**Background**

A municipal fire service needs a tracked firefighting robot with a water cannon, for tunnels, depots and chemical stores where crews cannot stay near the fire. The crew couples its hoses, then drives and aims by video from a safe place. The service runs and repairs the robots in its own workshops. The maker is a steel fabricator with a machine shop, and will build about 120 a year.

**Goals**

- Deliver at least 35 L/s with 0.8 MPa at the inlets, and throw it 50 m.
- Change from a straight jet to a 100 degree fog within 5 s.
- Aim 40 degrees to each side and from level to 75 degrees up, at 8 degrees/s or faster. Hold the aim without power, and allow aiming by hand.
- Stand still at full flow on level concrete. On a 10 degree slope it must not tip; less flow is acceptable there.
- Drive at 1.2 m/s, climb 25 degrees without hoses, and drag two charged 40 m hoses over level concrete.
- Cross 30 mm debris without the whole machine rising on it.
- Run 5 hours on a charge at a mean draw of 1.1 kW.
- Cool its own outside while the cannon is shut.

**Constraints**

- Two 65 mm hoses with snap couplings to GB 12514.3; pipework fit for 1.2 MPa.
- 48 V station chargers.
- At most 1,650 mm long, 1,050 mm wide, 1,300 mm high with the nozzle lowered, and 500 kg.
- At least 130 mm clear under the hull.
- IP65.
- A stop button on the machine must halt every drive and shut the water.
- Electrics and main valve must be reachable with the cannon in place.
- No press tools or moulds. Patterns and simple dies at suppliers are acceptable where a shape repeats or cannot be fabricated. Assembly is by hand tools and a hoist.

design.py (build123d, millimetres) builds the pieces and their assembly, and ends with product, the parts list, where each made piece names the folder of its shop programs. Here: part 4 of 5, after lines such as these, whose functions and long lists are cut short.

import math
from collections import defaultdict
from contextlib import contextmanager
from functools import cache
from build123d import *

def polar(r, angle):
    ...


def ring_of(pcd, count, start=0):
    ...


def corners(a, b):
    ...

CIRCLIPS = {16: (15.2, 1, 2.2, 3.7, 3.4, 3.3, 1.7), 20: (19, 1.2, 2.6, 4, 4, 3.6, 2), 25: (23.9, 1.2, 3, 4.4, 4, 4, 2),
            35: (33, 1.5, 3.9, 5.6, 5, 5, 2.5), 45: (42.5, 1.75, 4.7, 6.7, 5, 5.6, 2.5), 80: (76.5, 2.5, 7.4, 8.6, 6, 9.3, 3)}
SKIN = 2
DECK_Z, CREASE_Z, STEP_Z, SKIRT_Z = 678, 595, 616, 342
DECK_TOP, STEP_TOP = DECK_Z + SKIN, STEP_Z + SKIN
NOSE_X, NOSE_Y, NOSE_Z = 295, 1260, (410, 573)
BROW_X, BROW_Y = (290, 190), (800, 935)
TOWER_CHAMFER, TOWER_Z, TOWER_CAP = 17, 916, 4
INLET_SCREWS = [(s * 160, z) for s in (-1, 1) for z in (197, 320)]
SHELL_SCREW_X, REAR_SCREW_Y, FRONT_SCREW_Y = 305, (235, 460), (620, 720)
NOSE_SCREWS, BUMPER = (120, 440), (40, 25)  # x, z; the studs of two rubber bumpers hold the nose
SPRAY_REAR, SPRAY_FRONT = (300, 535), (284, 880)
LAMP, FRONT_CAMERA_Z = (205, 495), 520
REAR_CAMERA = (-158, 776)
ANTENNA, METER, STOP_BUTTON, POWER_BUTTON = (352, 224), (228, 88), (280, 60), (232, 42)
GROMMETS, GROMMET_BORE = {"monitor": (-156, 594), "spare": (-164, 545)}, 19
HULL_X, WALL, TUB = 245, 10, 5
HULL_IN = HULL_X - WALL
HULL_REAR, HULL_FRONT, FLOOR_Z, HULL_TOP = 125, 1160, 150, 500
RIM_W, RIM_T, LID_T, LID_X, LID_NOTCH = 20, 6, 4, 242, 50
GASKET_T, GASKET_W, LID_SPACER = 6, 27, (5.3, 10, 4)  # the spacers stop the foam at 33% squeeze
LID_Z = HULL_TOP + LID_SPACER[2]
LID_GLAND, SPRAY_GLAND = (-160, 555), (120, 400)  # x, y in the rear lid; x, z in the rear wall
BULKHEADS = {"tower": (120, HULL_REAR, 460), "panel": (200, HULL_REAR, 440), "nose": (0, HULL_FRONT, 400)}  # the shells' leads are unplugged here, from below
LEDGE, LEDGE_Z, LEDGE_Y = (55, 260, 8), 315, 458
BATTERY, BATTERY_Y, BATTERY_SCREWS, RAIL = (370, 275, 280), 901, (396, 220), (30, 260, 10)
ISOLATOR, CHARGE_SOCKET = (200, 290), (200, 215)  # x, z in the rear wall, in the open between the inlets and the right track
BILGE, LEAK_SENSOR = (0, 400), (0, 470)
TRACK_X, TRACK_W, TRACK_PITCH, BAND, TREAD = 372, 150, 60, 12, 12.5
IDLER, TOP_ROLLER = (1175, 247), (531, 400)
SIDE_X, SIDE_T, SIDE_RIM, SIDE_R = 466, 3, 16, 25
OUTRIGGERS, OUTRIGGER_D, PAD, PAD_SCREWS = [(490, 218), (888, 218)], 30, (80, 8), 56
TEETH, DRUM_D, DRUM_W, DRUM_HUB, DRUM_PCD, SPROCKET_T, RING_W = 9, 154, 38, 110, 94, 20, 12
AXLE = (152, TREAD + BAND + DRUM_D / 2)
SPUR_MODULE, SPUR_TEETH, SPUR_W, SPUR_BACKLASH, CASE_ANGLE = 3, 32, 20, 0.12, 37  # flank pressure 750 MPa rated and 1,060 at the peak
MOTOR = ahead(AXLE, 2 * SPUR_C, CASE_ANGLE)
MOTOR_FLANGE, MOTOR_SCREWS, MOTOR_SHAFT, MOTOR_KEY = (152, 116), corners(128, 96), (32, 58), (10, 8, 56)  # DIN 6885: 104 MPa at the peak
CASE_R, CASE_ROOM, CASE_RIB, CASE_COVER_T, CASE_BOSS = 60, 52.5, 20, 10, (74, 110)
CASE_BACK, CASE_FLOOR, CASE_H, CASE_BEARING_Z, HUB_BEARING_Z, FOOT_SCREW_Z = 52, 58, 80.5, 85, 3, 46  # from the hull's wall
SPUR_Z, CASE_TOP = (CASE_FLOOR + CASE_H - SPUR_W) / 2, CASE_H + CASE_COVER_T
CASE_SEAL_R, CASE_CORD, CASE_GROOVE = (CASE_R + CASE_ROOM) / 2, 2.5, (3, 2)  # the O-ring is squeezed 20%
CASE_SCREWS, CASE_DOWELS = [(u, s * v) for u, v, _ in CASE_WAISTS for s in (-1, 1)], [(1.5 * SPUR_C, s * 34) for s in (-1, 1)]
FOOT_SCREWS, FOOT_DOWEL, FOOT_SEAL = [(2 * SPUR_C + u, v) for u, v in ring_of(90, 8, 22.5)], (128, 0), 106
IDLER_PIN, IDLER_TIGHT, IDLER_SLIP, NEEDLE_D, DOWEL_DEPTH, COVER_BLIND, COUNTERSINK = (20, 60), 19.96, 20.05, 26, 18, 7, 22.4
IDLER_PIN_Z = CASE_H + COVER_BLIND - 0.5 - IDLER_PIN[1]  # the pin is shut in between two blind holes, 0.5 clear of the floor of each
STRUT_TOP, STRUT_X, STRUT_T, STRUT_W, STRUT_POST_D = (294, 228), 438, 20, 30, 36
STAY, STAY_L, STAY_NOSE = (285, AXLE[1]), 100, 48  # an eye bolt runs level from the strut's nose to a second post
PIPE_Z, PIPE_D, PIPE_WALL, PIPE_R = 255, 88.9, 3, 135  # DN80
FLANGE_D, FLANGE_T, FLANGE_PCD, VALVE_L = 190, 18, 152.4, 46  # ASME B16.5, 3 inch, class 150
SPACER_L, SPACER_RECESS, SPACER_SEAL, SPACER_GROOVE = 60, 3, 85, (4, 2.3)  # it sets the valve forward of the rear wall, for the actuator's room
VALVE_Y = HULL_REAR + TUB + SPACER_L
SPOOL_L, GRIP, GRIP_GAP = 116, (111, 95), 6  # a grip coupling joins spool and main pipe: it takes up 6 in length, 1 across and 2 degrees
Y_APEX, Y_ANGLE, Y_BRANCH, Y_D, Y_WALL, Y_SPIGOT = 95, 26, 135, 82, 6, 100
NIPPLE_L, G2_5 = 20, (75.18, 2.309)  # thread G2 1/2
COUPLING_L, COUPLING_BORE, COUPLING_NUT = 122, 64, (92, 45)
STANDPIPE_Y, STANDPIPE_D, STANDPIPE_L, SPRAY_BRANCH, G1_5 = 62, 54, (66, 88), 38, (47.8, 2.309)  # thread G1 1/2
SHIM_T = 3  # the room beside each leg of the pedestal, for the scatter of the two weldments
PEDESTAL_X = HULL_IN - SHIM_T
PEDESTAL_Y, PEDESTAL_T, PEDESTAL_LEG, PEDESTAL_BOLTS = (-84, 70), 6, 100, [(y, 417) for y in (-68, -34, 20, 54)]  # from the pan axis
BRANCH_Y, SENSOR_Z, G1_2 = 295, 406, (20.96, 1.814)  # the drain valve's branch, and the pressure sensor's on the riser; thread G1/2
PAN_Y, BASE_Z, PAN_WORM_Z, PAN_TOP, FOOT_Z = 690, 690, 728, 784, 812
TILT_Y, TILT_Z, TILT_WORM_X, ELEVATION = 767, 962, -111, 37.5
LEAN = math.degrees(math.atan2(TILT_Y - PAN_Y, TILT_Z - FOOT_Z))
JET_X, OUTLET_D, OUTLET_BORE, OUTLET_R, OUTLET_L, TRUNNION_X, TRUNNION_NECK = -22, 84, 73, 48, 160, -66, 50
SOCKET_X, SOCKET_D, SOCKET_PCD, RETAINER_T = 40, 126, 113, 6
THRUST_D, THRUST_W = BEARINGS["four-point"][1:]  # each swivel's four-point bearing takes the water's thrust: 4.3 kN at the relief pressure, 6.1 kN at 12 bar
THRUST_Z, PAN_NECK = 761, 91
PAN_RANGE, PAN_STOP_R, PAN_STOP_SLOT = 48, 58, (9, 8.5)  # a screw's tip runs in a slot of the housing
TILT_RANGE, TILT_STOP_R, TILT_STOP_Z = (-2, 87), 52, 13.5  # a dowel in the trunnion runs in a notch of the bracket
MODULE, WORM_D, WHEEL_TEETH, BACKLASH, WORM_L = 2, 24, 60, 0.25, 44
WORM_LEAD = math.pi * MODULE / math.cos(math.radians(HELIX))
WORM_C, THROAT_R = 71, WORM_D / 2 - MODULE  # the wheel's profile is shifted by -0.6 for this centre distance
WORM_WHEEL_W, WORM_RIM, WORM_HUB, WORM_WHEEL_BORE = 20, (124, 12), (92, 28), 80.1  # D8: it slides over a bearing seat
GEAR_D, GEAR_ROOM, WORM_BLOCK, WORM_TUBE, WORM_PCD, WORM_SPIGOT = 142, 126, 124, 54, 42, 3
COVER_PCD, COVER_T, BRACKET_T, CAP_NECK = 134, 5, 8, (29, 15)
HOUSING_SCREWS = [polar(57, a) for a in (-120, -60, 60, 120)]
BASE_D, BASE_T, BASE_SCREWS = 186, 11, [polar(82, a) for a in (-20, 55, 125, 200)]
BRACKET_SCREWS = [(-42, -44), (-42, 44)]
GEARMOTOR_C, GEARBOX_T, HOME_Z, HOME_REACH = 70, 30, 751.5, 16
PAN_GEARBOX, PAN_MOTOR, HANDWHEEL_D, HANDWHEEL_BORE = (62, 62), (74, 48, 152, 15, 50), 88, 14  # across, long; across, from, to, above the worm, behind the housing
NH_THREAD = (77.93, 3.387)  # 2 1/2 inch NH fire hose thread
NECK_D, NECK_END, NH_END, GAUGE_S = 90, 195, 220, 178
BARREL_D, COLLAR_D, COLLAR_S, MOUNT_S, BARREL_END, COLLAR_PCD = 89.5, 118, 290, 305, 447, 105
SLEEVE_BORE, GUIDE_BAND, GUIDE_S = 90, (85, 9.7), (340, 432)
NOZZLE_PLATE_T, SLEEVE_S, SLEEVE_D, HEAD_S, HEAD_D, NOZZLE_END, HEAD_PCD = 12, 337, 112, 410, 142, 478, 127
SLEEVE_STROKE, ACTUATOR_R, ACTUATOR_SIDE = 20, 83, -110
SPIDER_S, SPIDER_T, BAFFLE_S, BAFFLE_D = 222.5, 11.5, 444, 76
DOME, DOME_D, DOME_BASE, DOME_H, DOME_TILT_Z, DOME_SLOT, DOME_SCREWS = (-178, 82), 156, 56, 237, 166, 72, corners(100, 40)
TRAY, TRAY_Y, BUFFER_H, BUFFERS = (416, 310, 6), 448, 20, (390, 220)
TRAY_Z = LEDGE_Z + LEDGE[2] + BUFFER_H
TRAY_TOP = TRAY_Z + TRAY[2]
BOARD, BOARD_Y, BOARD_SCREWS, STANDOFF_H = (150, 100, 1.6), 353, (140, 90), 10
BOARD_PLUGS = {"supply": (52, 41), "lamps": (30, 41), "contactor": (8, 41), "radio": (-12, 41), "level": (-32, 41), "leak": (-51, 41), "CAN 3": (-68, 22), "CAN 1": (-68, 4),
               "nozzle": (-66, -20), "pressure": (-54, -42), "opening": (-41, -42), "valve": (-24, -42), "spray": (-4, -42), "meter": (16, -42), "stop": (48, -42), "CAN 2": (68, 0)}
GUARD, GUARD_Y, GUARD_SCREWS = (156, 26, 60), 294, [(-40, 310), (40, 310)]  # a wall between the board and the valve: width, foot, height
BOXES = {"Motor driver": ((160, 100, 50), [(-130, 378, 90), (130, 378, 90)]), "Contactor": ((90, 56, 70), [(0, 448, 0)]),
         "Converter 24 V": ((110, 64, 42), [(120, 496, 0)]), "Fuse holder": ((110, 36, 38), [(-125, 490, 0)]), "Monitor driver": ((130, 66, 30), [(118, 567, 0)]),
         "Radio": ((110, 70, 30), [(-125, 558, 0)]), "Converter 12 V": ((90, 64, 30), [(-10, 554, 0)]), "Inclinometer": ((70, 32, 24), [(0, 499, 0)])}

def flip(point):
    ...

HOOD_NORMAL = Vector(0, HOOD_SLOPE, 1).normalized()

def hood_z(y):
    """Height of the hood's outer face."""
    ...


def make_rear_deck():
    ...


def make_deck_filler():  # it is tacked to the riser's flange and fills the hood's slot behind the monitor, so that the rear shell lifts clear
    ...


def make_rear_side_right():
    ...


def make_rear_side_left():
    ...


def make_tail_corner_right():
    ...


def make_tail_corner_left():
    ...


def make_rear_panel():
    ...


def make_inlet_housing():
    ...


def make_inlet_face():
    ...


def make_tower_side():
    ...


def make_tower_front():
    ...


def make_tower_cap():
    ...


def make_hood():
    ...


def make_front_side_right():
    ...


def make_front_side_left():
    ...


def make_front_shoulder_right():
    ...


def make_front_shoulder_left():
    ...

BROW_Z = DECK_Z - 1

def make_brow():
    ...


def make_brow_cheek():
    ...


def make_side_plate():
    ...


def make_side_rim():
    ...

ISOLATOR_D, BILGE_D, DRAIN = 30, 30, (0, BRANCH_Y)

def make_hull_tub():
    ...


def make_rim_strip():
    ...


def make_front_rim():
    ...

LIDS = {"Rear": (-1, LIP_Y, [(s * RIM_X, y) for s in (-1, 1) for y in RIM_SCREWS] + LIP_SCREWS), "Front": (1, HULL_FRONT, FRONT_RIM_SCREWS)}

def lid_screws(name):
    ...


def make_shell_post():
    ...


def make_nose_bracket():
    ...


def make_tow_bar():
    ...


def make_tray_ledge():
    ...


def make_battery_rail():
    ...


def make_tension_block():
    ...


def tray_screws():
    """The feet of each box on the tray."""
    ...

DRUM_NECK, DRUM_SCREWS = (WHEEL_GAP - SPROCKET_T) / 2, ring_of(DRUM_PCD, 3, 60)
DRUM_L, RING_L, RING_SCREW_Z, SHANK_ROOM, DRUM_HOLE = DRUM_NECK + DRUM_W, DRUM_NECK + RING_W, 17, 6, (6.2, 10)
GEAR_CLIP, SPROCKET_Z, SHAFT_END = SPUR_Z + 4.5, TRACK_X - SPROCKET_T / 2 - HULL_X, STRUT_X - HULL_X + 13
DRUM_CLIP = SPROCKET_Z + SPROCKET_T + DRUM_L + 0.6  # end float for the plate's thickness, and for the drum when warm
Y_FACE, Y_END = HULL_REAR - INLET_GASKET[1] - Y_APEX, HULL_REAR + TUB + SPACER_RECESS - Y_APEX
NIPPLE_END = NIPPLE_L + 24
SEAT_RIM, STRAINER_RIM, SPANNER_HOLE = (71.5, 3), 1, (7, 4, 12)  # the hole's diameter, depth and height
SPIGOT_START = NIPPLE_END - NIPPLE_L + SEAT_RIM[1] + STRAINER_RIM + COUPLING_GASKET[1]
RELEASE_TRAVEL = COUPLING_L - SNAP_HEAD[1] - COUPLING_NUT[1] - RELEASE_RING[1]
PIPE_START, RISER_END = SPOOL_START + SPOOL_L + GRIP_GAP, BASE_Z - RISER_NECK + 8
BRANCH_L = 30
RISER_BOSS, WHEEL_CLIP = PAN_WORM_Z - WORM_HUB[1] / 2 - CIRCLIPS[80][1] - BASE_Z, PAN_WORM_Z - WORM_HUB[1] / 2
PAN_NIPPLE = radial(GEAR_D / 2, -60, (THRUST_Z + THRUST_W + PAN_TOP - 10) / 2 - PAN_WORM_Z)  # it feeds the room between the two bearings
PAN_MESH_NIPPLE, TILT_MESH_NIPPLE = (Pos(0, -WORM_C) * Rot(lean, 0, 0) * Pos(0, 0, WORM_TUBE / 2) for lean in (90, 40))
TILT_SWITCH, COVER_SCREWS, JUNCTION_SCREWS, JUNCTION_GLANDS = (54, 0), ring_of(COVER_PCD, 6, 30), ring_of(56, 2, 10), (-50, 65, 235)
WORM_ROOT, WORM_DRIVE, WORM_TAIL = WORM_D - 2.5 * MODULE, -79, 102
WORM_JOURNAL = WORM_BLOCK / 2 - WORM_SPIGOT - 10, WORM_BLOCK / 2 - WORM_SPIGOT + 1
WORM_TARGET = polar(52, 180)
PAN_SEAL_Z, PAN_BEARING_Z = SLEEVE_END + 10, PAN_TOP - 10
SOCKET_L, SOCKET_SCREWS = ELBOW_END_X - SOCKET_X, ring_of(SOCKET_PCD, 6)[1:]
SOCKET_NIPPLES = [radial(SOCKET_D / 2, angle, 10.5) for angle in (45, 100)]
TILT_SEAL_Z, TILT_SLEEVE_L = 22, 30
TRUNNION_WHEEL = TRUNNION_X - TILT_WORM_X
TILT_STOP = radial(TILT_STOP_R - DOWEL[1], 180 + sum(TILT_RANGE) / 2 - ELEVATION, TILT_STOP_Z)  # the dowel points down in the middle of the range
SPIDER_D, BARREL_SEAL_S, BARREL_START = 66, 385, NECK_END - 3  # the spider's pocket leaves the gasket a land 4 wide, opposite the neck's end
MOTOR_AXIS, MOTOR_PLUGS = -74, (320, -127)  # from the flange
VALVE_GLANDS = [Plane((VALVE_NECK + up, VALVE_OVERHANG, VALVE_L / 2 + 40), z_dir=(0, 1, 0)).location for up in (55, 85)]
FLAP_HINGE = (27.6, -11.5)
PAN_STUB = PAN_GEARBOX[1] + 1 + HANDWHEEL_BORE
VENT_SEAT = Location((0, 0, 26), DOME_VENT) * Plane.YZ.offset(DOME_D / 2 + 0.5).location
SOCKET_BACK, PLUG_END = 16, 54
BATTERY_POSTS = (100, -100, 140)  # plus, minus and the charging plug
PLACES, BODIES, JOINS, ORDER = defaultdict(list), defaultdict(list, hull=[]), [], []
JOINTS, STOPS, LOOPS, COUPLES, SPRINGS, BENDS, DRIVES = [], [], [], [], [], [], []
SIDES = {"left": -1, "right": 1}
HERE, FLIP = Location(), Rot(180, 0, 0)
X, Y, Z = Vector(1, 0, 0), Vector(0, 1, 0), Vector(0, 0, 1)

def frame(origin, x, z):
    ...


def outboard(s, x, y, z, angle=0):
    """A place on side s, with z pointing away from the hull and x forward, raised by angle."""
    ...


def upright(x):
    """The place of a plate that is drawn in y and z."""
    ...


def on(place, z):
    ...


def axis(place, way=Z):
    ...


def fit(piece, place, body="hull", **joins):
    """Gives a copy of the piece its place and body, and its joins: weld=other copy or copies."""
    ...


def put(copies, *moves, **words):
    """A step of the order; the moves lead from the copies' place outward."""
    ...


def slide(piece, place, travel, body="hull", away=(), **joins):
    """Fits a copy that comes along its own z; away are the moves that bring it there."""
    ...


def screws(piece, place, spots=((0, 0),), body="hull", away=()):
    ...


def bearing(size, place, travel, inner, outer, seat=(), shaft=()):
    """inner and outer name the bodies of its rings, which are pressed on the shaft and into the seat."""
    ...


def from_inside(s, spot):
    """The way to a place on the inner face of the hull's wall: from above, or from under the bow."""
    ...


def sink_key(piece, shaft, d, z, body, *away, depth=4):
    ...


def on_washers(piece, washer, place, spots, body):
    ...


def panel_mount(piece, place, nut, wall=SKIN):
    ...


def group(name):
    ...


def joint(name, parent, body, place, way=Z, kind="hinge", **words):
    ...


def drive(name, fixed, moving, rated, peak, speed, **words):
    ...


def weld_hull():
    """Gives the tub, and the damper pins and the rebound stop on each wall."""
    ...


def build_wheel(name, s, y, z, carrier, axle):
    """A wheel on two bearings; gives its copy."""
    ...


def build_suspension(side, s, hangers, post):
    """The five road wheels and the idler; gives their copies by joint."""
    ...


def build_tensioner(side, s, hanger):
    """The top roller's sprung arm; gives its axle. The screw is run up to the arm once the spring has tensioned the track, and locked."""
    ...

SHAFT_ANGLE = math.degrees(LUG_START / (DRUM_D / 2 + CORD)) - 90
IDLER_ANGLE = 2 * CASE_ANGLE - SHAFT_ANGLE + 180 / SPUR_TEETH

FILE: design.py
def build_drive(side, s):
    """Gear case, shaft and sprocket; gives the copies of the last two."""
    axle, lay, rotor = (f"{side} {part}" for part in ("drive", "idler gear", "motor"))
    case, shaft, upper = outboard(s, HULL_X, *AXLE, CASE_ANGLE), outboard(s, HULL_X, *AXLE, SHAFT_ANGLE), outboard(s, HULL_X, *MOTOR, SHAFT_ANGLE)
    middle = outboard(s, HULL_X, *[(a + b) / 2 for a, b in zip(AXLE, MOTOR)], IDLER_ANGLE)
    with group(f"{side} gear case") as unit:
        housing = put(fit("Gear case", case))
        slide("Idler pin", on(middle, IDLER_PIN_Z), 40, press=housing)
        bearing("61909", on(upper, HUB_BEARING_Z), -20, rotor, "hull", housing)
        bearing("61909", on(upper, CASE_FLOOR) * FLIP, -40, rotor, "hull", housing)
        slide("Dowel", case * Pos(*FOOT_DOWEL, DOWEL_DEPTH) * FLIP, 20, press=housing)
        for spot in CASE_DOWELS:
            slide("Dowel", case * Pos(*spot, CASE_H - DOWEL_DEPTH), 20, press=housing)
        slide("Foot seal", on(upper, CASE_GROOVE[1] / 2), -15)
    put(unit, X * s * 230)
    screws("Cap screw M8x55", on(case, FOOT_SCREW_Z), FOOT_SCREWS)
    driver = slide("Input gear", upper, 110, rotor)
    slide("Circlip 45", on(upper, HUB_BEARING_Z) * FLIP, 40, rotor, from_inside(s, MOTOR), snap=driver)
    slide("Thrust washer", on(middle, CASE_FLOOR), 40)
    with group(lay) as unit:
        idler = put(fit("Idler gear", middle, lay))
        put([fit("Needle bearing cup", on(middle, SPUR_Z), lay, press=idler), fit("Needle bearing needles", on(middle, SPUR_Z))], X * s * 25)
    put(unit, X * s * 40)
    slide("Thrust washer", on(middle, CASE_H - 1), 20)
    slide("Case seal", on(case, CASE_H - CASE_GROOVE[1] / 2), 15)
    with group(f"{side} gear cover") as unit:
        cover = put(fit(f"Gear cover {side}", on(case, CASE_H)))
        boss = slide("Axle boss", case, 20, weld=cover)
        put([fit("Strut post", outboard(s, HULL_X + CASE_TOP, *spot), weld=cover) for spot in (STRUT_TOP, STAY)], X * s * 20)
        slide("Shaft seal", on(case, CASE_BOSS[1] - 8), 20, press=boss)
        ring, _ = bearing("6206", on(case, CASE_BEARING_Z), -30, axle, "hull")
        slide("Bore circlip 62", on(case, CASE_BEARING_Z - 2), -20, snap=boss)
        spindle = slide("Drive shaft", shaft, 80, axle, press=ring)
        driven = slide("Axle gear", shaft, -40, axle)
        slide("Circlip 25", on(shaft, GEAR_CLIP - CIRCLIPS[25][1]), -20, axle, snap=spindle)
    put(unit, X * s * 160)
    screws("Countersunk screw M10x25", on(case, CASE_TOP), CASE_SCREWS[:2])
    screws("Cap screw M10x25", on(case, CASE_TOP), CASE_SCREWS[2:])
    inner = on(shaft, SPROCKET_Z) * FLIP
    with group(f"{side} sprocket") as hub:
        sprocket = put(fit("Track sprocket", on(shaft, SPROCKET_Z), axle))
        slide("Support ring", inner, 20, axle)
        screws("Cap screw M6x45", on(inner, RING_SCREW_Z), DRUM_SCREWS, axle)
    put(hub, X * s * 130)
    slide("Sprocket drum", on(shaft, SPROCKET_Z + SPROCKET_T), 90, axle)
    slide("Circlip 35", on(shaft, DRUM_CLIP), 40, axle, snap=spindle)
    for body, place in ((axle, shaft), (lay, middle), (rotor, upper)):
        joint(body, "hull", body, Pos(place.position), -X)
    COUPLES.append({"follows": lay, "drive": axle, "ratio": -1, "between": [idler, driven]})
    COUPLES.append({"follows": rotor, "drive": lay, "ratio": -1, "between": [driver, idler]})
    return spindle, sprocket


def fit_track_motor(side, s):
    """The track is turned by hand until the input gear's keyway meets the key."""
    motor, shaft = outboard(s, HULL_IN, *MOTOR), outboard(s, HULL_IN, *MOTOR, SHAFT_ANGLE)
    unit = put([fit("Gearmotor", motor), fit("Gearmotor shaft", shaft, f"{side} motor")], -X * s * 59, -Y * 45, Z * 160, -Y * 35, -X * s * 30, Z * 220, -Y * 600)
    screws("Cap screw M8x20", on(motor, -12) * FLIP, MOTOR_SCREWS, away=[-X * s * 120, Z * 400])
    drive(f"{side} drive", *unit, 115, 230, 900, brake=True)  # both together pull 2.7 kN, and 5.3 kN at the drivers' limit


def build_side(side, s, hangers, post):
    wheels = build_suspension(side, s, hangers, post)
    axle = build_tensioner(side, s, hangers[-1])
    spindle, sprocket = build_drive(side, s)
    # The endless track goes on from the side while the top roller is off, which leaves it 110 of slack, where its bars need 66 to pass one end.
    wheels[f"{side} top roller"] = build_wheel(f"{side} top roller", s, *TOP_ROLLER, f"{side} tensioner arm", axle)
    track = put(fit("Track", upright(s * TRACK_X)), in_place="wound")
    BENDS.extend([track, wheels[f"{side} {name}"]] for name in ("idler", "top roller"))
    COUPLES.extend({"follows": name, "drive": f"{side} drive", "between": [wheel, sprocket], "belt": track} for name, wheel in wheels.items())
    place, middle = outboard(s, STRUT_X, *AXLE), STRUT_X + STRUT_T / 2
    slide("Washer M10", outboard(s, STRUT_X, *STAY), 20)
    with group(f"{side} strut") as unit:  # strut and stay are tightened with the shaft in its place
        strut = put(fit(f"Axle strut {side}", place))
        bearing("6005", place, -20, f"{side} drive", "hull", strut, spindle)
        with group(f"{side} stay") as stay:
            put(fit("Eye bolt", frame((s * middle, *STAY), X, Y)))
            slide("Nut M10", frame((s * middle, AXLE[0] + STAY_NOSE, AXLE[1]), Z, Y), -30)
        put(stay, Y * 30)
    put(unit, X * s * 50)
    for x, spot in ((STRUT_X + STRUT_T, STRUT_TOP), (middle + 6, STAY)):
        screws("Hex bolt M10x35", outboard(s, x, *spot))
    with group(f"{side} side plate") as unit:
        plate = put(fit("Side plate", upright(s * (SIDE_X + SIDE_T / 2) - SIDE_T / 2)))
        put(fit("Side rim", upright(s * (SIDE_X - SIDE_RIM / 2) - SIDE_RIM / 2), weld=plate), -X * s * 30)
    put(unit, X * s * 40)
    for spot in OUTRIGGERS:
        screws("Cap screw M6x12", outboard(s, SIDE_X + SIDE_T, *spot), corners(PAD_SCREWS, PAD_SCREWS))


SENSOR_SOCKET = frame((PIPE_D / 2, PAN_Y, SENSOR_Z), Y, X)


def build_riser():
    """The main pipe with the pedestal that carries the monitor; gives the pipe and its flange."""
    with group("riser") as unit:
        pipe = put(fit("Main pipe", frame((0, PIPE_START, PIPE_Z), -Z, X)))
        slide("Branch socket", SENSOR_SOCKET, 20, weld=pipe)
        box = slide("Pedestal box", Pos(0, PAN_Y, HULL_TOP - PEDESTAL_T), 280, weld=pipe)
        pedestal = slide("Pedestal", Pos(0, PAN_Y, HULL_TOP), 280, weld=[pipe, box])
        for s in (-1, 1):
            put(fit("Pedestal leg", Pos(0, PAN_Y) * upright(s * (PEDESTAL_X - PEDESTAL_T / 2) - PEDESTAL_T / 2), weld=[pedestal, box]), X * s * 20)
        riser = slide("Riser flange", on(PAN_GEAR, BASE_Z - PAN_WORM_Z), 30, weld=pipe)
        put(fit("Deck filler", Pos(0, PAN_Y, DECK_Z), weld=riser), -Y * 40)
        slide("Pressure sensor", on(SENSOR_SOCKET, BRANCH_L), 20)
    put(unit, Z * 380)
    for s in (-1, 1):
        spots = [outboard(s, HULL_X, PAN_Y + y, z) for y, z in PEDESTAL_BOLTS]
        put([fit("Hex bolt M10x35", spot) for spot in spots], X * s * 36, Z * 20)
        put(fit("Pedestal shim", Pos(0, PAN_Y) * upright(s * (PEDESTAL_X + SHIM_T / 2) - SHIM_T / 2)), Z * 110)
        put([fit("Lock nut M10", on(spot, PEDESTAL_X - PEDESTAL_T - HULL_X) * FLIP) for spot in spots], -X * s * 18, -Y * 220, -X * s * 30, Z * 100)
    return pipe, riser


STANDPIPE = Pos(0, STANDPIPE_Y, PIPE_Z + Y_D / 2)
SPRAY_SOCKET = STANDPIPE * frame((STANDPIPE_D / 2, 0, SPRAY_BRANCH), -Y, X)


def build_inlet(tub, pipe):
    """Spool, valve and manifold; gives the places of the two branches."""
    wall, seat, flange = (frame((0, y, PIPE_Z), Z, Y) for y in (HULL_REAR + TUB, VALVE_Y, VALVE_Y + VALVE_L))
    drain = frame((0, BRANCH_Y, PIPE_Z - PIPE_D / 2), Y, -Z)
    slide("Drain washer", Pos(*DRAIN, FLOOR_Z + TUB), 20, glue=tub)
    with group("spool") as unit:
        spool = put(fit("Pipe spool", on(flange, FLANGE_T - 8)))
        slide("Pipe flange", flange, -20, weld=spool)
        slide("Branch socket", drain, 20, weld=spool)
        slide("Drain valve", on(drain, BRANCH_L), 20)
        slide("Grip coupling", frame((0, PIPE_START - GRIP_GAP / 2, PIPE_Z), Z, Y), 50, clamp=[spool, pipe])
    put(unit, -Y * (VALVE_L - 0.5), Z * 380)  # it is pushed home to let the valve in; the grip coupling is tightened after the flange's bolts
    with group("spacer") as unit:
        put(fit("Valve spacer", wall))
        slide("O-ring 85", on(wall, SPACER_RECESS + SPACER_GROOVE[1] / 2), -15)
    put(unit, Z * 320)
    valve = put([fit("Water valve", seat), fit("Water valve disc", on(seat, VALVE_L / 2), "valve disc")], Z * 320)
    joint("water valve", "hull", "valve disc", on(seat, VALVE_L / 2), X, range=[0, 90])
    drive("water valve", *valve, 50, 60, 9)
    branches = [frame(Vector(0, Y_APEX, PIPE_Z) + way * Y_BRANCH, Z, way) for way in (Vector(*polar(1, s * Y_ANGLE - 90)) for s in (-1, 1))]
    with group("inlet") as unit:
        manifold = put(fit("Y manifold", Pos(0, Y_APEX, PIPE_Z)))
        for branch in branches:
            slide("Inlet nipple", branch, 20, weld=manifold)
        stand = slide("Standpipe", STANDPIPE, 20, weld=manifold)
        slide("Branch socket", SPRAY_SOCKET, 20, weld=stand)
        slide("Relief valve", on(STANDPIPE, STANDPIPE_L[0]), 30)
        slide("Spray valve", on(SPRAY_SOCKET, BRANCH_L), 20)
        slide("Inlet gasket", frame((0, Y_APEX + Y_FACE, PIPE_Z), X, Y), 20)
    put(unit, -Y * 60)
    for spot in ring_of(FLANGE_PCD, 4, 45):
        screws("Hex bolt M16x150", on(flange, FLANGE_T), [spot], away=[X * spot[1] * 0.6, Z * (95 - spot[0]), Y * 45, Z * 200])
    return branches


def couple_hoses(branches):
    for side, branch in zip(SIDES, branches):
        seat, flap, ring = on(branch, NIPPLE_END), f"{side} check flap", f"{side} release ring"
        put([fit("Check valve seat", seat), fit("Check valve flap", seat, flap)], axis(seat) * 30)
        slide("Strainer", on(seat, SEAT_RIM[1]), 20)
        slide("Coupling gasket", on(seat, SEAT_RIM[1] + STRAINER_RIM), 80)
        with group(f"{side} coupling") as unit:
            spigot = put(fit("Hose coupling", on(branch, NIPPLE_L)))
            sleeve = slide("Release ring", on(branch, NIPPLE_L + COUPLING_NUT[1]), -60, ring)
            nut = slide("Coupling nut", on(branch, NIPPLE_L), -30)
        put(unit, axis(seat) * 110)
        joint(ring, "hull", ring, seat, kind="slide", range=[0, RELEASE_TRAVEL], holds_by="hand")
        STOPS.extend({"joint": ring, "at": at, "between": [sleeve, other]} for at, other in ((0, nut), (RELEASE_TRAVEL, spigot)))
        joint(flap, "hull", flap, seat * Pos(FLAP_HINGE[0], 0, FLAP_HINGE[1]), -Y, range=[0, 60], holds_by="load")


def fit_battery():
    foot = Pos(0, BATTERY_Y, FLOOR_Z + TUB + RAIL[2])
    slide("Battery", foot, 150, away=[Y * 60, Z * 210, Y * 400])
    put([fit("Hex bolt M8x12", foot * Pos(x, y, 4)) for x, y in corners(*BATTERY_SCREWS)], Z * 14)


def end_wall(x, y, z):
    """A place on the outside of the hull's rear or front wall."""
    return frame((x, y, z), X, Y if y == HULL_FRONT else -Y)


def fit_end_walls():
    rear = [(piece, (x, HULL_REAR, z), nut) for piece, (x, z), nut in (("Charge socket", CHARGE_SOCKET, 30), ("Isolator", ISOLATOR, 30), ("Small gland", SPRAY_GLAND, 16))]
    for piece, spot, nut in rear + [("Bulkhead socket", spot, 25) for spot in BULKHEADS.values()]:
        slide(piece, end_wall(*spot), 42)
        slide(f"Panel nut M{nut}", on(end_wall(*spot), -TUB) * FLIP, 40, away=[Vector(-0.1 * spot[0], 0, HULL_TOP + 40 - spot[2])])
    for spot in BULKHEADS.values():
        slide("Lead plug", end_wall(*spot), 14)


def fit_electrics():
    feet = [(x, LEDGE_Y + y) for x, y in corners(*BUFFERS)]
    put([fit("Rubber buffer", Pos(*foot, TRAY_Z - BUFFER_H)) for foot in feet], Z * 20)
    with group("tray") as unit:
        put(fit("Tray", Pos(0, 0, TRAY_Z)))
        for piece, (_, spots) in BOXES.items():
            put([fit(piece, Location((x, y, TRAY_TOP), heading)) for x, y, heading in spots], Z * 80)
        screws("Button screw M4x10", Pos(0, 0, TRAY_TOP + 4), tray_screws())
        slide("Splash guard", Pos(0, 0, TRAY_TOP), 70)
        screws("Button screw M4x10", Pos(0, 0, TRAY_TOP + SKIN), GUARD_SCREWS)
        board = Pos(0, BOARD_Y, TRAY_TOP + STANDOFF_H)
        put([fit("Standoff", board * Pos(x, y, -STANDOFF_H)) for x, y in corners(*BOARD_SCREWS)], Z * 10)
        slide("Controller board", board, 70)
        screws("Button screw M3x6", on(board, BOARD[2]), corners(*BOARD_SCREWS))
    put(unit, Z * 215, -Y * 600)
    screws("Button screw M6x12", Pos(0, 0, TRAY_TOP), feet)


def fit_lid(name):
    """The rear lid opens the electrics and the valves, the front lid the battery."""
    put([fit("Lid spacer", Pos(*spot, HULL_TOP)) for spot in lid_screws(name)], Z * 10)
    with group(f"{name.lower()} lid") as unit:
        lid = put(fit(f"{name} lid", Pos(0, 0, LID_Z)))
        slide(f"{name} lid gasket", Pos(0, 0, LID_Z - GASKET_T), -20, glue=lid)
        if name == "Rear":
            panel_mount("Cable gland", Pos(*LID_GLAND, LID_Z + LID_T), "M25", LID_T)
    put(unit, Z * 70, Y * LIDS[name][0] * 650)
    screws("Button screw M5x16", Pos(0, 0, LID_Z + LID_T), lid_screws(name))


DOME_SEAT = Pos(*DOME, TOWER_Z + TOWER_CAP)


def fit_dome():
    head = on(DOME_SEAT, DOME_BASE) * Rot(0, 0, -90)
    ball = on(head, DOME_TILT_Z - DOME_BASE)
    base, yoke, eye = put([fit("Dome base", DOME_SEAT), fit("Dome head", head, "camera head"), fit("Dome ball", ball, "camera")], Z * 20)
    screws("Button screw M6x16", on(DOME_SEAT, -TOWER_CAP) * FLIP, DOME_SCREWS, away=[-Z * 400, Y * 700])
    slide("Dome vent", DOME_SEAT * VENT_SEAT * Rot(0, 0, 90), 20)
    joint("camera pan", "hull", "camera head", head)
    joint("camera tilt", "camera head", "camera", ball, -Y, range=[-15, 90])
    drive("camera pan", base, yoke, 2, 3, 60)
    drive("camera tilt", yoke, eye, 1, 2, 40)


def fit_inlet_housing():
    with group("inlet housing") as unit:
        housing = put(fit("Inlet housing", HERE))
        put(fit("Inlet face", HERE, weld=housing), -Y * 20)
    put(unit, -Z * 60, -Y * 300)
    put([fit("Button screw M6x8", end_wall(x, HULL_REAR - SKIN, z)) for x, z in INLET_SCREWS], -Y * 10)


def fit_rear_shell():
    """It comes off the finished robot with its four deck screws: 35 back, clear of the pan drive, then up over posts and couplings, and away."""
    with group("rear shell") as unit:
        deck = put(fit("Rear deck", HERE))
        panel = put(fit("Rear panel", HERE, weld=deck), -Y * 20)
        for side, s in SIDES.items():
            corner = put(fit(f"Tail corner {side}", HERE, weld=[deck, panel]), Vector(s, -1, 1) * 20)
            put(fit(f"Rear side {side}", HERE, weld=[deck, panel, corner]), X * s * 80)
        wall = put(fit("Tower side", HERE, weld=[deck, panel]), Vector(-1, 0, 0.2) * 100)
        front = put(fit("Tower front", HERE, weld=[deck, panel, wall]), Z * 320)
        slide("Tower cap", Pos(0, 0, TOWER_Z), 20, weld=[panel, wall, front])
        fit_dome()  # this and the rest follow the powder coat
        put(fit("Rear camera", place := frame((REAR_CAMERA[0], 0, REAR_CAMERA[1]), X, -Y)), -Y * 40)
        slide("Panel nut M20", on(place, -SKIN) * FLIP, 35)
        panel_mount("Antenna", Pos(*ANTENNA, DECK_TOP), "M16")
        panel_mount("Stop button", Pos(*STOP_BUTTON, STEP_TOP), "M22")
        panel_mount("Power button", Pos(*POWER_BUTTON, STEP_TOP), "M19")
        slide("Charge meter", Pos(*METER, STEP_TOP), 20, snap=deck)
        slide("Grommet", Pos(*GROMMETS["spare"], DECK_TOP), 20, snap=deck)
        for spot in (flip(SPRAY_REAR), SPRAY_REAR):
            panel_mount("Spray head", Pos(*spot, DECK_TOP), "M14")
    put(unit, -Y * 35, Z * 80, -Y * 750)
    screws("Button screw M8x10", Pos(0, 0, DECK_TOP), [(s * SHELL_SCREW_X, y) for s in (-1, 1) for y in REAR_SCREW_Y])


def nose(x, z):
    return frame((x, NOSE_Y + SKIN, z), X, Y)


def front_spray(s):
    return frame((s * SPRAY_FRONT[0], SPRAY_FRONT[1], hood_z(SPRAY_FRONT[1])), X, HOOD_NORMAL)


def fit_front_shell():
    with group("front shell") as unit:
        hood = put(fit("Hood", HERE))
        brow = put(fit("Brow", HERE, weld=hood), Z * 40)
        for side, s in SIDES.items():
            shoulder = put(fit(f"Front shoulder {side}", HERE, weld=hood), Vector(s, 0.2, 1) * 100)
            put(fit(f"Front side {side}", HERE, weld=[hood, shoulder]), Vector(s, 0.5, 0) * 150)
            along = Vector(s * (BROW_X[1] - BROW_X[0]), BROW_Y[1] - BROW_Y[0], 0).normalized()
            cheek = frame((s * BROW_X[0], BROW_Y[0], BROW_Z), along, along.cross(Z))
            put(fit("Brow cheek", on(cheek, -SKIN * (s > 0)), weld=[hood, brow]), axis(cheek) * s * 40)
        for s in SIDES.values():  # these follow the powder coat
            panel_mount("Spray head", front_spray(s), "M14")
            panel_mount("Lamp", nose(s * LAMP[0], LAMP[1]), "M62")
        panel_mount("Front camera", nose(0, FRONT_CAMERA_Z), "M20")
        slide("Grommet", Pos(*GROMMETS["monitor"], DECK_TOP), 20, snap=hood)
    put(unit, Y * 700)
    screws("Button screw M8x10", Pos(0, 0, DECK_TOP), [(s * SHELL_SCREW_X, y) for s in (-1, 1) for y in FRONT_SCREW_Y])
    put([fit("Nose bumper", nose(s * NOSE_SCREWS[0], NOSE_SCREWS[1])) for s in (-1, 1)], Y * 15)


PAN_GEAR, TILT_GEAR = frame((0, PAN_Y, PAN_WORM_Z), -Y, Z), frame((TILT_WORM_X, TILT_Y, TILT_Z), Z, -X)
TILT_COVER = on(TILT_GEAR, WORM_TUBE / 2) * Rot(0, 0, 180)
JET_WAY = Vector(0, *polar(1, ELEVATION))
JET = frame((JET_X, TILT_Y, TILT_Z), X.cross(JET_WAY), JET_WAY)
ACTUATOR = JET * Location((0, 0, 0), ACTUATOR_SIDE) * Pos(ACTUATOR_R, 0, MOUNT_S)


# The worms: z runs from the gearmotor to the cap, and x toward the wheel
PAN_WORM, TILT_WORM = PAN_GEAR * frame((0, -WORM_C, 0), Y, -X), TILT_GEAR * frame((0, -WORM_C, 0), Y, X)
PAN_DRIVE, TILT_DRIVE = on(PAN_WORM, -WORM_BLOCK / 2), on(TILT_WORM, -WORM_BLOCK / 2) * Rot(0, 0, 180)


def fit_worm(name, place, cap, housing, wheel, body):
    """The worm with its bearings and cap, in a housing on that body; gives the cap."""
    shaft, seat = f"{name} worm", WORM_JOURNAL[0]
    screw = put(fit(shaft.capitalize(), place, shaft), axis(place) * 40, axis(place) * 120, lead=WORM_LEAD, at=place.position)
    for end in (place, place * FLIP):
        bearing("7201", on(end, seat), 60, shaft, body, housing, screw)
    slide("Worm shim", on(place, WORM_BLOCK / 2 - WORM_SPIGOT), 50, body)
    cap = slide(cap, on(place, WORM_BLOCK / 2), 50, body)
    screws("Cap screw M4x16", on(place, WORM_BLOCK / 2 + 6), ring_of(WORM_PCD, 4, 45), body)
    joint(shaft, body, shaft, place)
    COUPLES.append({"follows": shaft, "drive": name, "ratio": WHEEL_TEETH, "between": [screw, wheel]})  # a lead angle of 4.8 degrees: it locks itself
    return cap


def fit_gearmotor(name, place, motor, handwheel, body, away, speed):
    """It gives 3.6 N m, through the worm's 60 to 1 at 37%."""
    shaft, piece = f"{name} worm", f"{name.capitalize()} gearmotor"
    unit = put([fit(piece, motor, body), fit(f"{piece} hub", on(place, -WORM_BLOCK / 2), shaft)], axis(place) * -20.5, away)
    screws("Cap screw M4x40", on(motor, -GEARBOX_T) * FLIP, ring_of(WORM_PCD, 4, 45), body)
    slide("Handwheel", handwheel, 30, shaft)
    screws("Cap screw M4x12", on(handwheel, 17), body=shaft)
    drive(name, *unit, 80, 160, speed)


def build_nozzle():
    side = JET * Rot(0, 0, ACTUATOR_SIDE)
    with group("baffle") as core:
        put(fit("Baffle stem", on(JET, SPIDER_S + SPIDER_T), "tilt"))
        slide("Baffle spider", on(JET, SPIDER_S), -10, "tilt")
        screws("Stainless screw M8x25", on(JET, SPIDER_S) * FLIP, body="tilt")
    with group("sleeve") as sleeve:
        put(fit("Pattern sleeve", JET, "sleeve"))
        slide("Sleeve ring", on(side, HEAD_S - NOZZLE_PLATE_T), -80, "sleeve")
        screws("Cap screw M5x20", on(side, HEAD_S - NOZZLE_PLATE_T) * FLIP, ring_of(HEAD_PCD, 3, 60), "sleeve")
    with group("nozzle") as unit:
        barrel = put(fit("Nozzle barrel", JET, "tilt"))
        put(core, JET_WAY * -240)
        slide("Nozzle gasket", on(JET, SPIDER_S - 3), -40, "tilt")
        slide("Baffle", on(JET, BAFFLE_S), 30, "tilt")
        screws("Stainless screw M8x40", on(JET, BAFFLE_S + 12), body="tilt")
        slide("Actuator mount", on(side, MOUNT_S), 150, "tilt")
        screws("Cap screw M5x25", on(side, COLLAR_S) * FLIP, ring_of(COLLAR_PCD, 3, 60), "tilt")
        slide("Guide band", on(JET, GUIDE_S[0]), 115, "tilt", snap=barrel)
        slide("O-ring 85", on(JET, BARREL_SEAL_S), 70, "tilt")
        slide("Guide band", on(JET, GUIDE_S[1]), 25, "tilt", snap=barrel)
        put(sleeve, JET_WAY * 120)
        actuator = put([fit("Nozzle actuator", ACTUATOR, "tilt"), fit("Nozzle actuator rod", ACTUATOR, "sleeve")], JET_WAY * -110)
        screws("Button screw M6x20", on(ACTUATOR, HEAD_S - MOUNT_S), body="sleeve")
    put(unit, JET_WAY * 40)
    joint("nozzle", "tilt", "sleeve", JET, kind="slide", range=[-SLEEVE_STROKE, 0])
    drive("nozzle", *actuator, 400, 600, 5)


def build_monitor(riser):
    pan, socket = Pos(0, PAN_Y, 0), frame((SOCKET_X, TILT_Y, TILT_Z), JET_WAY, X)
    trunnion = on(TILT_GEAR, -TRUNNION_WHEEL)
    bearing("61816", on(pan, BASE_Z + RISER_BOSS - 10), 20, "pan", "hull", riser)
    with group("pan housing") as case:
        housing = put(fit("Pan housing", PAN_GEAR))
        bearing("61816", on(pan, PAN_BEARING_Z), 20, "pan", "hull", housing)
        for place in (PAN_NIPPLE, PAN_MESH_NIPPLE):
            slide("Grease nipple", PAN_GEAR * place, 10)
    with group("pan") as unit:
        sleeve = put(fit("Pan sleeve", pan, "pan"))
        bend = put(fit("Pan elbow", frame((0, PAN_Y, FOOT_Z), X, (0, *polar(1, 180 - LEAN))), "pan", weld=sleeve), Z * 20)
        slide("Tilt socket", socket, -100, "pan", weld=bend)
        put(case, -Z * 130)
        bearing("four-point", on(pan, THRUST_Z), -110, "pan", "hull")
        stop, = screws("Cap screw M8x35", on(pan, FOOT_Z), [(0, -PAN_STOP_R)], "pan")
        for place in SOCKET_NIPPLES:
            slide("Grease nipple", socket * place, 10, "pan")
        slide("Home collar", on(PAN_GEAR, WORM_HUB[1] / 2), -110, "pan")
        put(fit("Cap screw M5x8", frame((0, PAN_Y + 48, HOME_Z), Z, Y), "pan"), Y * 40)  # it sets the collar, and its head is the home flag
        sink_key("Key 8x7x25", pan, 80, PAN_WORM_Z, "pan", -Z * 80)
        wheel = slide("Worm wheel", on(pan, PAN_WORM_Z), -80, "pan")
        slide("Circlip 80", on(pan, WHEEL_CLIP - CIRCLIPS[80][1]), -50, "pan", snap=sleeve)
        slide("O-ring 75", on(pan, PAN_SEAL_Z), -20, "pan")
        fit_worm("pan", PAN_WORM, "Blind cap", housing, wheel, "hull")
        slide("Home switch", frame((0, PAN_Y + GEAR_D / 2, HOME_Z), Z, Y), 30)
    put(unit, Z * 60)
    for spot in BASE_SCREWS:
        screws("Cap screw M10x25", on(PAN_GEAR, BASE_Z + BASE_T - PAN_WORM_Z), [spot], away=[axis(PAN_GEAR, Vector(spot))])
    joint("pan", "hull", "pan", PAN_GEAR, range=[-PAN_RANGE, PAN_RANGE])
    STOPS.extend({"joint": "pan", "at": s * PAN_RANGE, "between": [stop, housing]} for s in (-1, 1))
    fit_gearmotor("pan", PAN_WORM, PAN_DRIVE, on(PAN_DRIVE, HANDWHEEL_BORE - PAN_STUB) * FLIP, "hull", -Y * 60, 24)

    with group("outlet") as unit:
        bend = put(fit("Outlet elbow", frame(JET.position, X, X.cross(JET_WAY)), "tilt"))
        spigot = slide("Tilt sleeve", socket, 20, "tilt", weld=bend)
        journal = slide("Trunnion", trunnion, 20, "tilt", weld=bend)
        slide("Nozzle neck", JET, 20, "tilt", weld=bend)
        slide("Bearing retainer", on(socket, -RETAINER_T), 50, "pan")
        stop = slide("Dowel", trunnion * TILT_STOP, 20, "tilt", press=journal)
        bearing("four-point", socket, 40, "tilt", "pan")
        slide("Spiral ring 80", on(socket, THRUST_W), 30, "tilt", snap=spigot)
        slide("O-ring 75", on(socket, TILT_SEAL_Z), 20, "tilt")
    put(unit, -X * 40)
    screws("Hex bolt M6x20", on(socket, -RETAINER_T) * FLIP, SOCKET_SCREWS, "pan")
    with group("tilt housing") as case:
        housing = put(fit("Tilt housing", TILT_GEAR, "pan"))
        bearing("61816", on(TILT_GEAR, -WORM_HUB[1] / 2 - 10), 70, "tilt", "pan", housing)
        slide("Grease nipple", TILT_GEAR * TILT_MESH_NIPPLE, 10, "pan")
        bracket = put(fit("Tilt bracket", on(pan, FOOT_Z), "pan"), X * 20)
        on_washers("Cap screw M6x20", "Washer M6", on(TILT_GEAR, -WORM_TUBE / 2 - BRACKET_T) * FLIP, HOUSING_SCREWS, "pan")
    put(case, -X * 130)
    on_washers("Hex bolt M8x20", "Washer M8", on(pan, FOOT_Z + BRACKET_T), BRACKET_SCREWS, "pan")
    sink_key("Key 8x7x25", trunnion, 80, TRUNNION_WHEEL, "tilt", -X * 50)
    wheel = slide("Worm wheel", TILT_GEAR, 50, "tilt")
    slide("Circlip 80", on(TILT_GEAR, WORM_HUB[1] / 2), 20, "tilt", snap=journal)
    screws("Cap screw M5x8", on(TILT_GEAR, WORM_WHEEL_W / 2), [WORM_TARGET], "tilt")  # the home flag
    cap = fit_worm("tilt", TILT_WORM, "Worm cap", housing, wheel, "pan")
    slide("Worm seal", on(TILT_WORM, WORM_BLOCK / 2 + CAP_NECK[1] - 7), 50, "pan", press=cap)
    fit_gearmotor("tilt", TILT_WORM, TILT_DRIVE, on(TILT_WORM, WORM_TAIL - HANDWHEEL_BORE), "pan", -X * 130, 10)
    slide("Tilt cover", TILT_COVER, 10, "pan")
    outside = on(TILT_COVER, COVER_T)
    screws("Cap screw M4x12", outside, COVER_SCREWS, "pan")
    slide("Home switch", outside * Pos(*TILT_SWITCH), 30, "pan")
    slide("Junction box", outside, 40, "pan")
    screws("Cap screw M4x25", on(outside, 18), JUNCTION_SCREWS, "pan")
    slide("Pressure gauge", JET * frame((NECK_D / 2, 0, GAUGE_S), -Z, X), 15, "tilt")
    joint("tilt", "pan", "tilt", socket, range=[end - ELEVATION for end in TILT_RANGE])
    STOPS.extend({"joint": "tilt", "at": end - ELEVATION, "between": [stop, bracket]} for end in TILT_RANGE)
    build_nozzle()


def build_robot():
    tub, hangers, posts = weld_hull()
    for side, s in SIDES.items():
        build_side(side, s, hangers[s], posts[s])
    panel_mount("Bilge drain", Pos(*BILGE, FLOOR_Z) * FLIP, "M30", TUB)
    slide("Leak sensor", Pos(*LEAK_SENSOR, FLOOR_Z + TUB), 20, glue=tub)
    pipe, riser = build_riser()
    build_monitor(riser)  # all that follows comes off again with the monitor in place
    for side, s in SIDES.items():
        fit_track_motor(side, s)
    branches = build_inlet(tub, pipe)
    fit_end_walls()
    fit_battery()
    fit_electrics()
    for name in LIDS:
        fit_lid(name)
    fit_inlet_housing()
    couple_hoses(branches)
    fit_front_shell()
    fit_rear_shell()


def copies(piece, shape):
    return [place * shape for place in PLACES[piece]]


# ---------------------------------------------------------------- cables and hoses

def cable(d, *points, finish="black rubber"):
    """A smooth run through the points; a name among them is the body that carries those after it."""
    body, stops = "hull", []
    for point in points:
        if isinstance(point, str):
            body = point
        else:
            stops.append((body, Vector(point)))
    chords = [(b - a).normalized() for (_, a), (_, b) in zip(stops, stops[1:])]
    ways = [(before + after).normalized() for before, after in zip(chords[:1] + chords, chords + chords[-1:])]
    return {"d": d, "finish": finish, "through": [[body, point, way] for (body, point), way in zip(stops, ways)]}

def coil(radius, turns, bodies, *line):
    """Points of a coiled lead round a line, which passes from one body to the other halfway."""
    line, count = Edge.make_spline([Vector(p) for p in line]), 6 * turns
    points = []
    for k in range(count + 1):
        along = line.tangent_at(k / count)
        side = along.cross(X).normalized()
        u, v = polar(radius, 60 * k)
        points.append(line.position_at(k / count) + side * u + along.cross(side) * v)
    return bodies[0], *points[:count // 2], bodies[1], *points[count // 2:]


def terminal(box, u, v=0, copy=0, lean=(0, 0)):
    """Where a lead leaves a box on the tray, and the point above it that it rises to."""
    (_, _, height), spots = BOXES[box]
    top = Vector(spots[copy][0] + u, spots[copy][1] + v, TRAY_TOP + height)
    return top, top + Vector(*lean, 22)


def socket(x, y):
    """The same for a plug on the controller board."""
    return [(x, BOARD_Y + y, TRAY_TOP + STANDOFF_H + z) for z in (BOARD[2], 45)]


def through(u, v):
    """Upward through the gland of the rear lid and the deck's grommet."""
    lid, deck = Vector(*LID_GLAND, LID_Z + LID_T), Vector(*GROMMETS["monitor"], DECK_TOP - 10)
    return [mouth + (u, v, h) for mouth, heights in ((lid, (-24, -10, 24, 36)), (deck, (-24, -10, 24))) for h in heights]


def bulkhead(name, outside, u=0, v=0):
    """Where a lead leaves a bulkhead socket inside the hull, or its plug outside, and a point beyond."""
    return [(end_wall(*BULKHEADS[name]) * Pos(u, v, z)).position for z in ((PLUG_END, PLUG_END + 14) if outside else (-SOCKET_BACK, -SOCKET_BACK - 20))]


def junction(k):
    """Out of a gland of the junction box."""
    return [(on(TILT_COVER, COVER_T + 13) * Pos(polar(r, JUNCTION_GLANDS[k]))).position for r in (52, 66)]


def wiring():
    red, (plus, minus, charge) = "red rubber", (Vector(x, BATTERY_Y - 60, FLOOR_Z + TUB + RAIL[2] + BATTERY[2] + 14) for x in BATTERY_POSTS)
    isolator, inlet = Vector(ISOLATOR[0], HULL_REAR + 36, ISOLATOR[1]), Vector(CHARGE_SOCKET[0], HULL_REAR + 30, CHARGE_SOCKET[1])
    sensor, spray = on(SENSOR_SOCKET, BRANCH_L + 52).position, on(SPRAY_SOCKET, BRANCH_L)
    solenoid = (spray * Pos(0, -32, 26)).position
    supply, opening = ((frame((0, VALVE_Y, PIPE_Z), Z, Y) * on(gland, 20)).position for gland in VALVE_GLANDS)
    power = [
        cable(12, plus, plus + (20, 4, 18), (175, 835, 478), (206, 795, 435), (196, 745, 392), (198, 650, 388), (204, 588, 392), (208, 458, 386), (218, 328, 380), (214, 235, 322),
              isolator + (9, 30, 4), isolator + (7, 0, 0), finish=red),
        cable(12, isolator - (7, 0, 0), isolator + (-9, 30, 6), (186, 240, 345), (194, 303, 405), (194, 428, 435), (120, 473, 470), (-90, 503, 462), *terminal("Fuse holder", -25, lean=(8, 2))[::-1], finish=red),
        cable(12, *terminal("Fuse holder", 25, lean=(10, -3)), (-55, 470, 442), *terminal("Contactor", -15, 10, lean=(-20, 8))[:1], finish=red),
        cable(12, minus, minus + (-20, 4, 18), (-175, 835, 478), (-206, 795, 440), (-196, 745, 405), (-188, 630, 408), (-168, 528, 455), *terminal("Motor driver", -25, 45, lean=(-3, 20))[::-1]),
        cable(9, *terminal("Motor driver", -10, 45, lean=(12, 0)), (-70, 420, 458), (70, 420, 458), *terminal("Motor driver", 10, 45, 1, (-12, 0))[::-1]),
        cable(10, inlet, inlet + (6, 28, 6), (220, 205, 275), (226, 260, 335), (224, 348, 358), (216, 590, 368), (218, 670, 385), (222, 790, 388), (218, 850, 440), charge + (45, 22, 18), charge + (10, 5, 16), charge),
        cable(7, *terminal("Fuse holder", 0, lean=(8, 5)), (-40, 506, 420), *terminal("Converter 24 V", -28, -10, lean=(-18, 0))[::-1], finish=red),
        cable(6, *terminal("Motor driver", -25, 50, 1, (-2, 12)), *terminal("Converter 24 V", 0, -8, lean=(-2, -14))[::-1]),
        cable(6, *terminal("Converter 24 V", -28, 15, lean=(-10, 2)), *terminal("Converter 12 V", 15, lean=(15, 0))[::-1]),
        cable(5, *terminal("Converter 12 V", -15, lean=(-15, 2)), *terminal("Radio", 25, lean=(15, -2))[::-1]),
        cable(7, *terminal("Converter 24 V", -12, -18, lean=(-8, -10)), (62, 428, 425), *socket(*BOARD_PLUGS["supply"])[::-1]),
        cable(6, *terminal("Contactor", 15, 12, lean=(6, 10)), *terminal("Monitor driver", -38, -15, lean=(-6, -10))[::-1], finish=red),
        cable(6, *terminal("Motor driver", 25, 50, 1, (2, 12)), (160, 493, 432), *terminal("Monitor driver", 38, -15, lean=(2, -10))[::-1]),
        cable(4, *socket(*BOARD_PLUGS["CAN 3"]), (-58, 448, 460), (30, 528, 445), *terminal("Monitor driver", -20, -15, lean=(-8, -6))[::-1]),
        cable(4, *socket(*BOARD_PLUGS["level"]), (-28, 438, 448), *terminal("Inclinometer", -8, lean=(-2, -4))[::-1]),
        cable(4, *terminal("Contactor", 0, -12, lean=(0, -10)), (0, 408, 440), *socket(*BOARD_PLUGS["contactor"])[::-1]),
        cable(4, *terminal("Radio", 10, -15, lean=(8, -8)), (-60, 498, 430), (-52, 423, 425), *socket(*BOARD_PLUGS["radio"])[::-1]),
        cable(6, *socket(*BOARD_PLUGS["valve"]), (10, 308, 434), supply + (5, 48, 0), supply + (30, 24, 0), supply + (14, 1, 0), supply),
        cable(4, *socket(*BOARD_PLUGS["opening"]), (0, 308, 460), opening + (5, 48, 0), opening + (28, 24, 0), opening + (14, 1, 0), opening),
        cable(4, *socket(*BOARD_PLUGS["pressure"]), (-40, 345, 470), (110, 520, 485), (160, 610, 418), sensor + (36, -28, 0), sensor + (16, 0, 0), sensor),
        cable(4, *socket(*BOARD_PLUGS["leak"]), (-60, 478, 400), (-62, 588, 375), (-62, 618, 335), (-62, 570, 210), (-10, 500, 185), (*LEAK_SENSOR, FLOOR_Z + TUB + 12)),
        cable(5, *socket(*BOARD_PLUGS["spray"]), (30, 312, 422), (108, 296, 410), *[(SPRAY_GLAND[0], HULL_REAR + y, SPRAY_GLAND[1]) for y in (110, 40, 10, -24, -36)], solenoid + (4, 2, 28), solenoid),
    ]
    for k, s in enumerate((-1, 1)):
        motor = Vector(s * (HULL_IN + MOTOR_PLUGS[1]), MOTOR[0] + MOTOR_PLUGS[0], MOTOR[1])
        power += [
            cable(9, *terminal("Contactor", s * 15, -5, lean=(s * 14, 0))[:1], (s * 55, 440, 438), *terminal("Motor driver", -s * 20, 45, k, (-s * 12, 3))[::-1], finish=red),
            cable(14, *terminal("Motor driver", 0, -45, k, (0, 14)), (s * 140, 420, 462), (s * 146, 560, 440), (s * 120, 628, 375), (s * 72, 628, 280), motor + (-s * 26, 0, 18), motor + (0, 0, 10)),
            cable(7, *terminal("Motor driver", s * 22, -45, k, (0, 12)), (s * 160, 420, 468), (s * 164, 565, 442), (s * 132, 645, 375), (s * 84, 644, 280), motor + (-s * 16, 14, 28), motor + (0, 14, 22)),
            cable(4, *socket(*BOARD_PLUGS[f"CAN {k + 1}"]), (s * 85, 363, 435), *terminal("Motor driver", -s * 22, -15, k, (-s * 6, 0))[::-1]),
        ]
    dome, panel_z = DOME_SEAT.position, STEP_TOP
    shell = [
        cable(9, *terminal("Radio", -20, -15, lean=(2, -10)), (-100, 460, 482), (90, 350, 486), (150, 270, 478), *bulkhead("tower", False)[::-1]),
        cable(7, *bulkhead("tower", True, -4), (96, 30, 495), (20, 26, 575), (-140, 55, 590), (-182, 70, 635), dome - (0, 0, 150), dome),
        cable(5, *bulkhead("tower", True, 4), (108, 30, 500), (24, 26, 586), (-120, 45, 600), (-155, 72, 640), (-155, 70, 740), (REAR_CAMERA[0], 45, REAR_CAMERA[1] - 2), (REAR_CAMERA[0], 25, REAR_CAMERA[1])),
    ]
    panel = (((4, 4), terminal("Radio", 0, 15, lean=(8, 0)), (120, 500, 455), (*ANTENNA, DECK_TOP - 14)), ((-4, 4), socket(*BOARD_PLUGS["meter"]), (140, 320, 448), (*METER, panel_z - 14)),
             ((4, -4), socket(*BOARD_PLUGS["stop"]), (155, 312, 432), (*STOP_BUTTON, panel_z - 45)), ((-4, -4), terminal("Converter 24 V", 25, lean=(4, -8)), (178, 408, 450), (*POWER_BUTTON, panel_z - 35)))
    for (u, v), start, over, end in panel:
        shell += [cable(4, *start, over, *bulkhead("panel", False, u, v)[::-1]),
                  cable(4, *bulkhead("panel", True, u, v), (222 + 3 * u, 38, 465 + v), Vector(end) - (0, 0, 45), end)]
    for (u, v), (x, z), depth in (((-4, 2), flip(LAMP), 45), ((4, 2), LAMP, 45), ((0, -4), (0, FRONT_CAMERA_Z), 45)):
        start = socket(BOARD_PLUGS["lamps"][0] + u, BOARD_PLUGS["lamps"][1]) if x else terminal("Radio", 15, 15, lean=(8, 0))
        shell += [cable(5, *start, (150 + 2 * u, 520, 450), (196 + 1.5 * u, 620, 416), (197 + 1.5 * u, 765, 416), (204 + 2 * u, 920, 440), (196 + 2 * u, 1035, 452), (120 + u, 1075 - 2 * u, 445), *bulkhead("nose", False, u, v)[::-1]),
                  cable(5, *bulkhead("nose", True, u, v), (x / 12, 1238, 425), (x / 3, 1200, 485), (0.9 * x, NOSE_Y - depth - 25, z), (x, NOSE_Y + SKIN - depth, z))]
    for s in (-1, 1):  # the hoses are pulled out of the spray valve's push-in ports before a shell comes off
        outlet = on(spray, 58).position
        for v, head, x in ((-3.2, Pos(s * SPRAY_REAR[0], SPRAY_REAR[1], DECK_TOP), 215), (3.2, front_spray(s), 200)):
            nipple = on(head, -22).position
            shell.append(cable(6, outlet + (0, v, -s * 3.2), outlet + (14 + s * 3, v, 8 - s * 3), (152 + s * 4, STANDPIPE_Y + v, 430), (130 + s * 20, 85 + v, 545), (s * 120, 220 + 3 * v, 580),
                               (s * x, 420, 585), (s * (x + 20), nipple.Y - 45, 580), nipple - (s * 5, 5, 28), nipple, finish="stainless steel"))
    pan_plug, tilt_plug = (PAN_DRIVE * Pos(-PAN_GEARBOX[0] / 2, 0, -20)).position, (TILT_DRIVE * Pos(GEARMOTOR_C, 0, 0)).position
    feed = lambda at, u, v: [*terminal("Monitor driver", at, 15, lean=(-8, 0)), (-20 + u, 575 + 2 * v, 445), (-125 + u, 556 + 2 * v, 452), *through(u, v)]
    monitor = [
        cable(5, *socket(*BOARD_PLUGS["nozzle"]), (-50, 428, 478), (60, 548, 460), *terminal("Monitor driver", 22, 15, lean=(-6, -6))[::-1]),  # it goes on in the tilt's lead
        cable(6, *feed(-30, 3.5, -3.5), (-142, 595, 720), pan_plug - (18, 2, 0), pan_plug),
        cable(4, *feed(-10, -4.5, -3.5), (-160, 606, 718), (-140, 680, 712), (-112, 770, 706), (-50, 830, 730), (-8, 828, 752), (0, PAN_Y + GEAR_D / 2 + 39, HOME_Z)),
        cable(8, *feed(10, 0, 4), (-160, 625, 735), (-168, 700, 728), (-172, 770, 698), (-135, 795, 712), (-112, 745, 748),
              *coil(15, 9, ("hull", "pan"), (-105, 738, 788), (-118, 808, 785), (-146, 838, 850)), *junction(0)[::-1]),
        cable(6, "pan", *junction(1), (-168, 680, 925), tilt_plug + (-62, 22, -4), tilt_plug + (-40, 12, -10)),
        cable(4, "pan", *junction(1), (-182, 715, 905), (-200, 750, 903), (on(TILT_COVER, COVER_T + 39) * Pos(*TILT_SWITCH)).position),
        cable(5, "pan", *junction(2), *coil(8, 10, ("pan", "tilt"), (-148, 836, 1016), (-128, 872, 1026), (-112, 925, 1052)), on(ACTUATOR, -84).position, on(ACTUATOR, -72).position),
    ]
    return power + shell + monitor


# ---------------------------------------------------------------- materials and bought parts

STEEL, S355, C45, STAINLESS, ALU, SHEET_ALU = "mild steel S235", "structural steel S355", "steel C45", "stainless steel 304", "aluminium 6061-T6", "aluminium 5052-H32"
HARD_STAINLESS = "stainless steel 420"
CR_MO = "alloy steel 42CrMo4"
RED, BLACK, ANODISED = "#d8261c paint", "black paint", "#4a4a4e anodised aluminium"
SCREWS = {"Cap screw": ("ISO4762", "steel", "blackened steel"), "Stainless screw": ("ISO4762", "stainless steel 316", "stainless steel"),
          "Button screw": ("ISO7380", STAINLESS, "stainless steel"), "Hex bolt": ("ISO4017", "steel", "zinc steel"), "Countersunk screw": ("ISO10642", "steel", "blackened steel")}


def made(material, finish, *pieces):
    return {piece: {"folder": piece.lower().replace(" ", "_"), "material": material, "finish": finish, "threads": HOSE_THREADS.get(piece, [])} for piece in pieces}


def bought(name, material, finish, grams, **words):
    return {"bought": name, "material": material, "finish": finish, "grams": grams, **words}


def thread(outside, d, pitch, z0, z1, spot=(0, 0)):
    return {"male": outside, "d": d, "pitch": pitch, "from": [*spot, z0], "to": [*spot, z1]}


def male(d, pitch, length):
    return thread(True, d, pitch, 0, -length)


HOSE_THREADS = {"Inlet nipple": [thread(True, *G2_5, NIPPLE_L + 1, NIPPLE_END)], "Coupling nut": [thread(False, *G2_5, 0, COUPLING_NUT[1])],
                "Hose coupling": [thread(True, *G2_5, SPIGOT_START, COUPLING_NUT[1])],
                "Nozzle neck": [thread(True, *NH_THREAD, NECK_END + 1, NH_END)], "Nozzle barrel": [thread(False, *NH_THREAD, NECK_END + 4, SPIDER_S - 5)]}
VENT_THREAD = {"male": False, "d": 16, "pitch": 1.5, "from": VENT_SEAT.position, "to": on(VENT_SEAT, -12).position}


if __name__ == "__main__":
    build_robot()
    assembly = Compound(children=[
        *copies("Rear deck", make_rear_deck()),  # Rear deck
        *copies("Rear panel", make_rear_panel()),  # Rear panel
        *copies("Rear side left", make_rear_side_left()),  # Rear side left
        *copies("Rear side right", make_rear_side_right()),  # Rear side right
        *copies("Tail corner left", make_tail_corner_left()),  # Tail corner left
        *copies("Tail corner right", make_tail_corner_right()),  # Tail corner right
        *copies("Inlet housing", make_inlet_housing()),  # Inlet housing
        *copies("Inlet face", make_inlet_face()),  # Inlet face
        *copies("Deck filler", make_deck_filler()),  # Deck filler
        *copies("Tower side", make_tower_side()),  # Tower side
        *copies("Tower front", make_tower_front()),  # Tower front
        *copies("Tower cap", make_tower_cap()),  # Tower cap
        *copies("Hood", make_hood()),  # Hood
        *copies("Brow", make_brow()),  # Brow
        *copies("Brow cheek", make_brow_cheek()),  # Brow cheek
        *copies("Front shoulder left", make_front_shoulder_left()),  # Front shoulder left
        *copies("Front shoulder right", make_front_shoulder_right()),  # Front shoulder right
        *copies("Front side left", make_front_side_left()),  # Front side left
        *copies("Front side right", make_front_side_right()),  # Front side right
        *copies("Side plate", make_side_plate()),  # Side plate
        *copies("Side rim", make_side_rim()),  # Side rim
        *copies("Hull tub", make_hull_tub()),  # Hull tub
        *copies("Front rim", make_front_rim()),  # Front rim
        *copies("Rim strip", make_rim_strip()),  # Rim strip
        *copies("Tow bar", make_tow_bar()),  # Tow bar
        *copies("Nose bracket", make_nose_bracket()),  # Nose bracket
        *copies("Battery rail", make_battery_rail()),  # Battery rail
        *copies("Tray ledge", make_tray_ledge()),  # Tray ledge
        *copies("Shell post", make_shell_post()),  # Shell post
        *copies("Tension block", make_tension_block()),  # Tension block
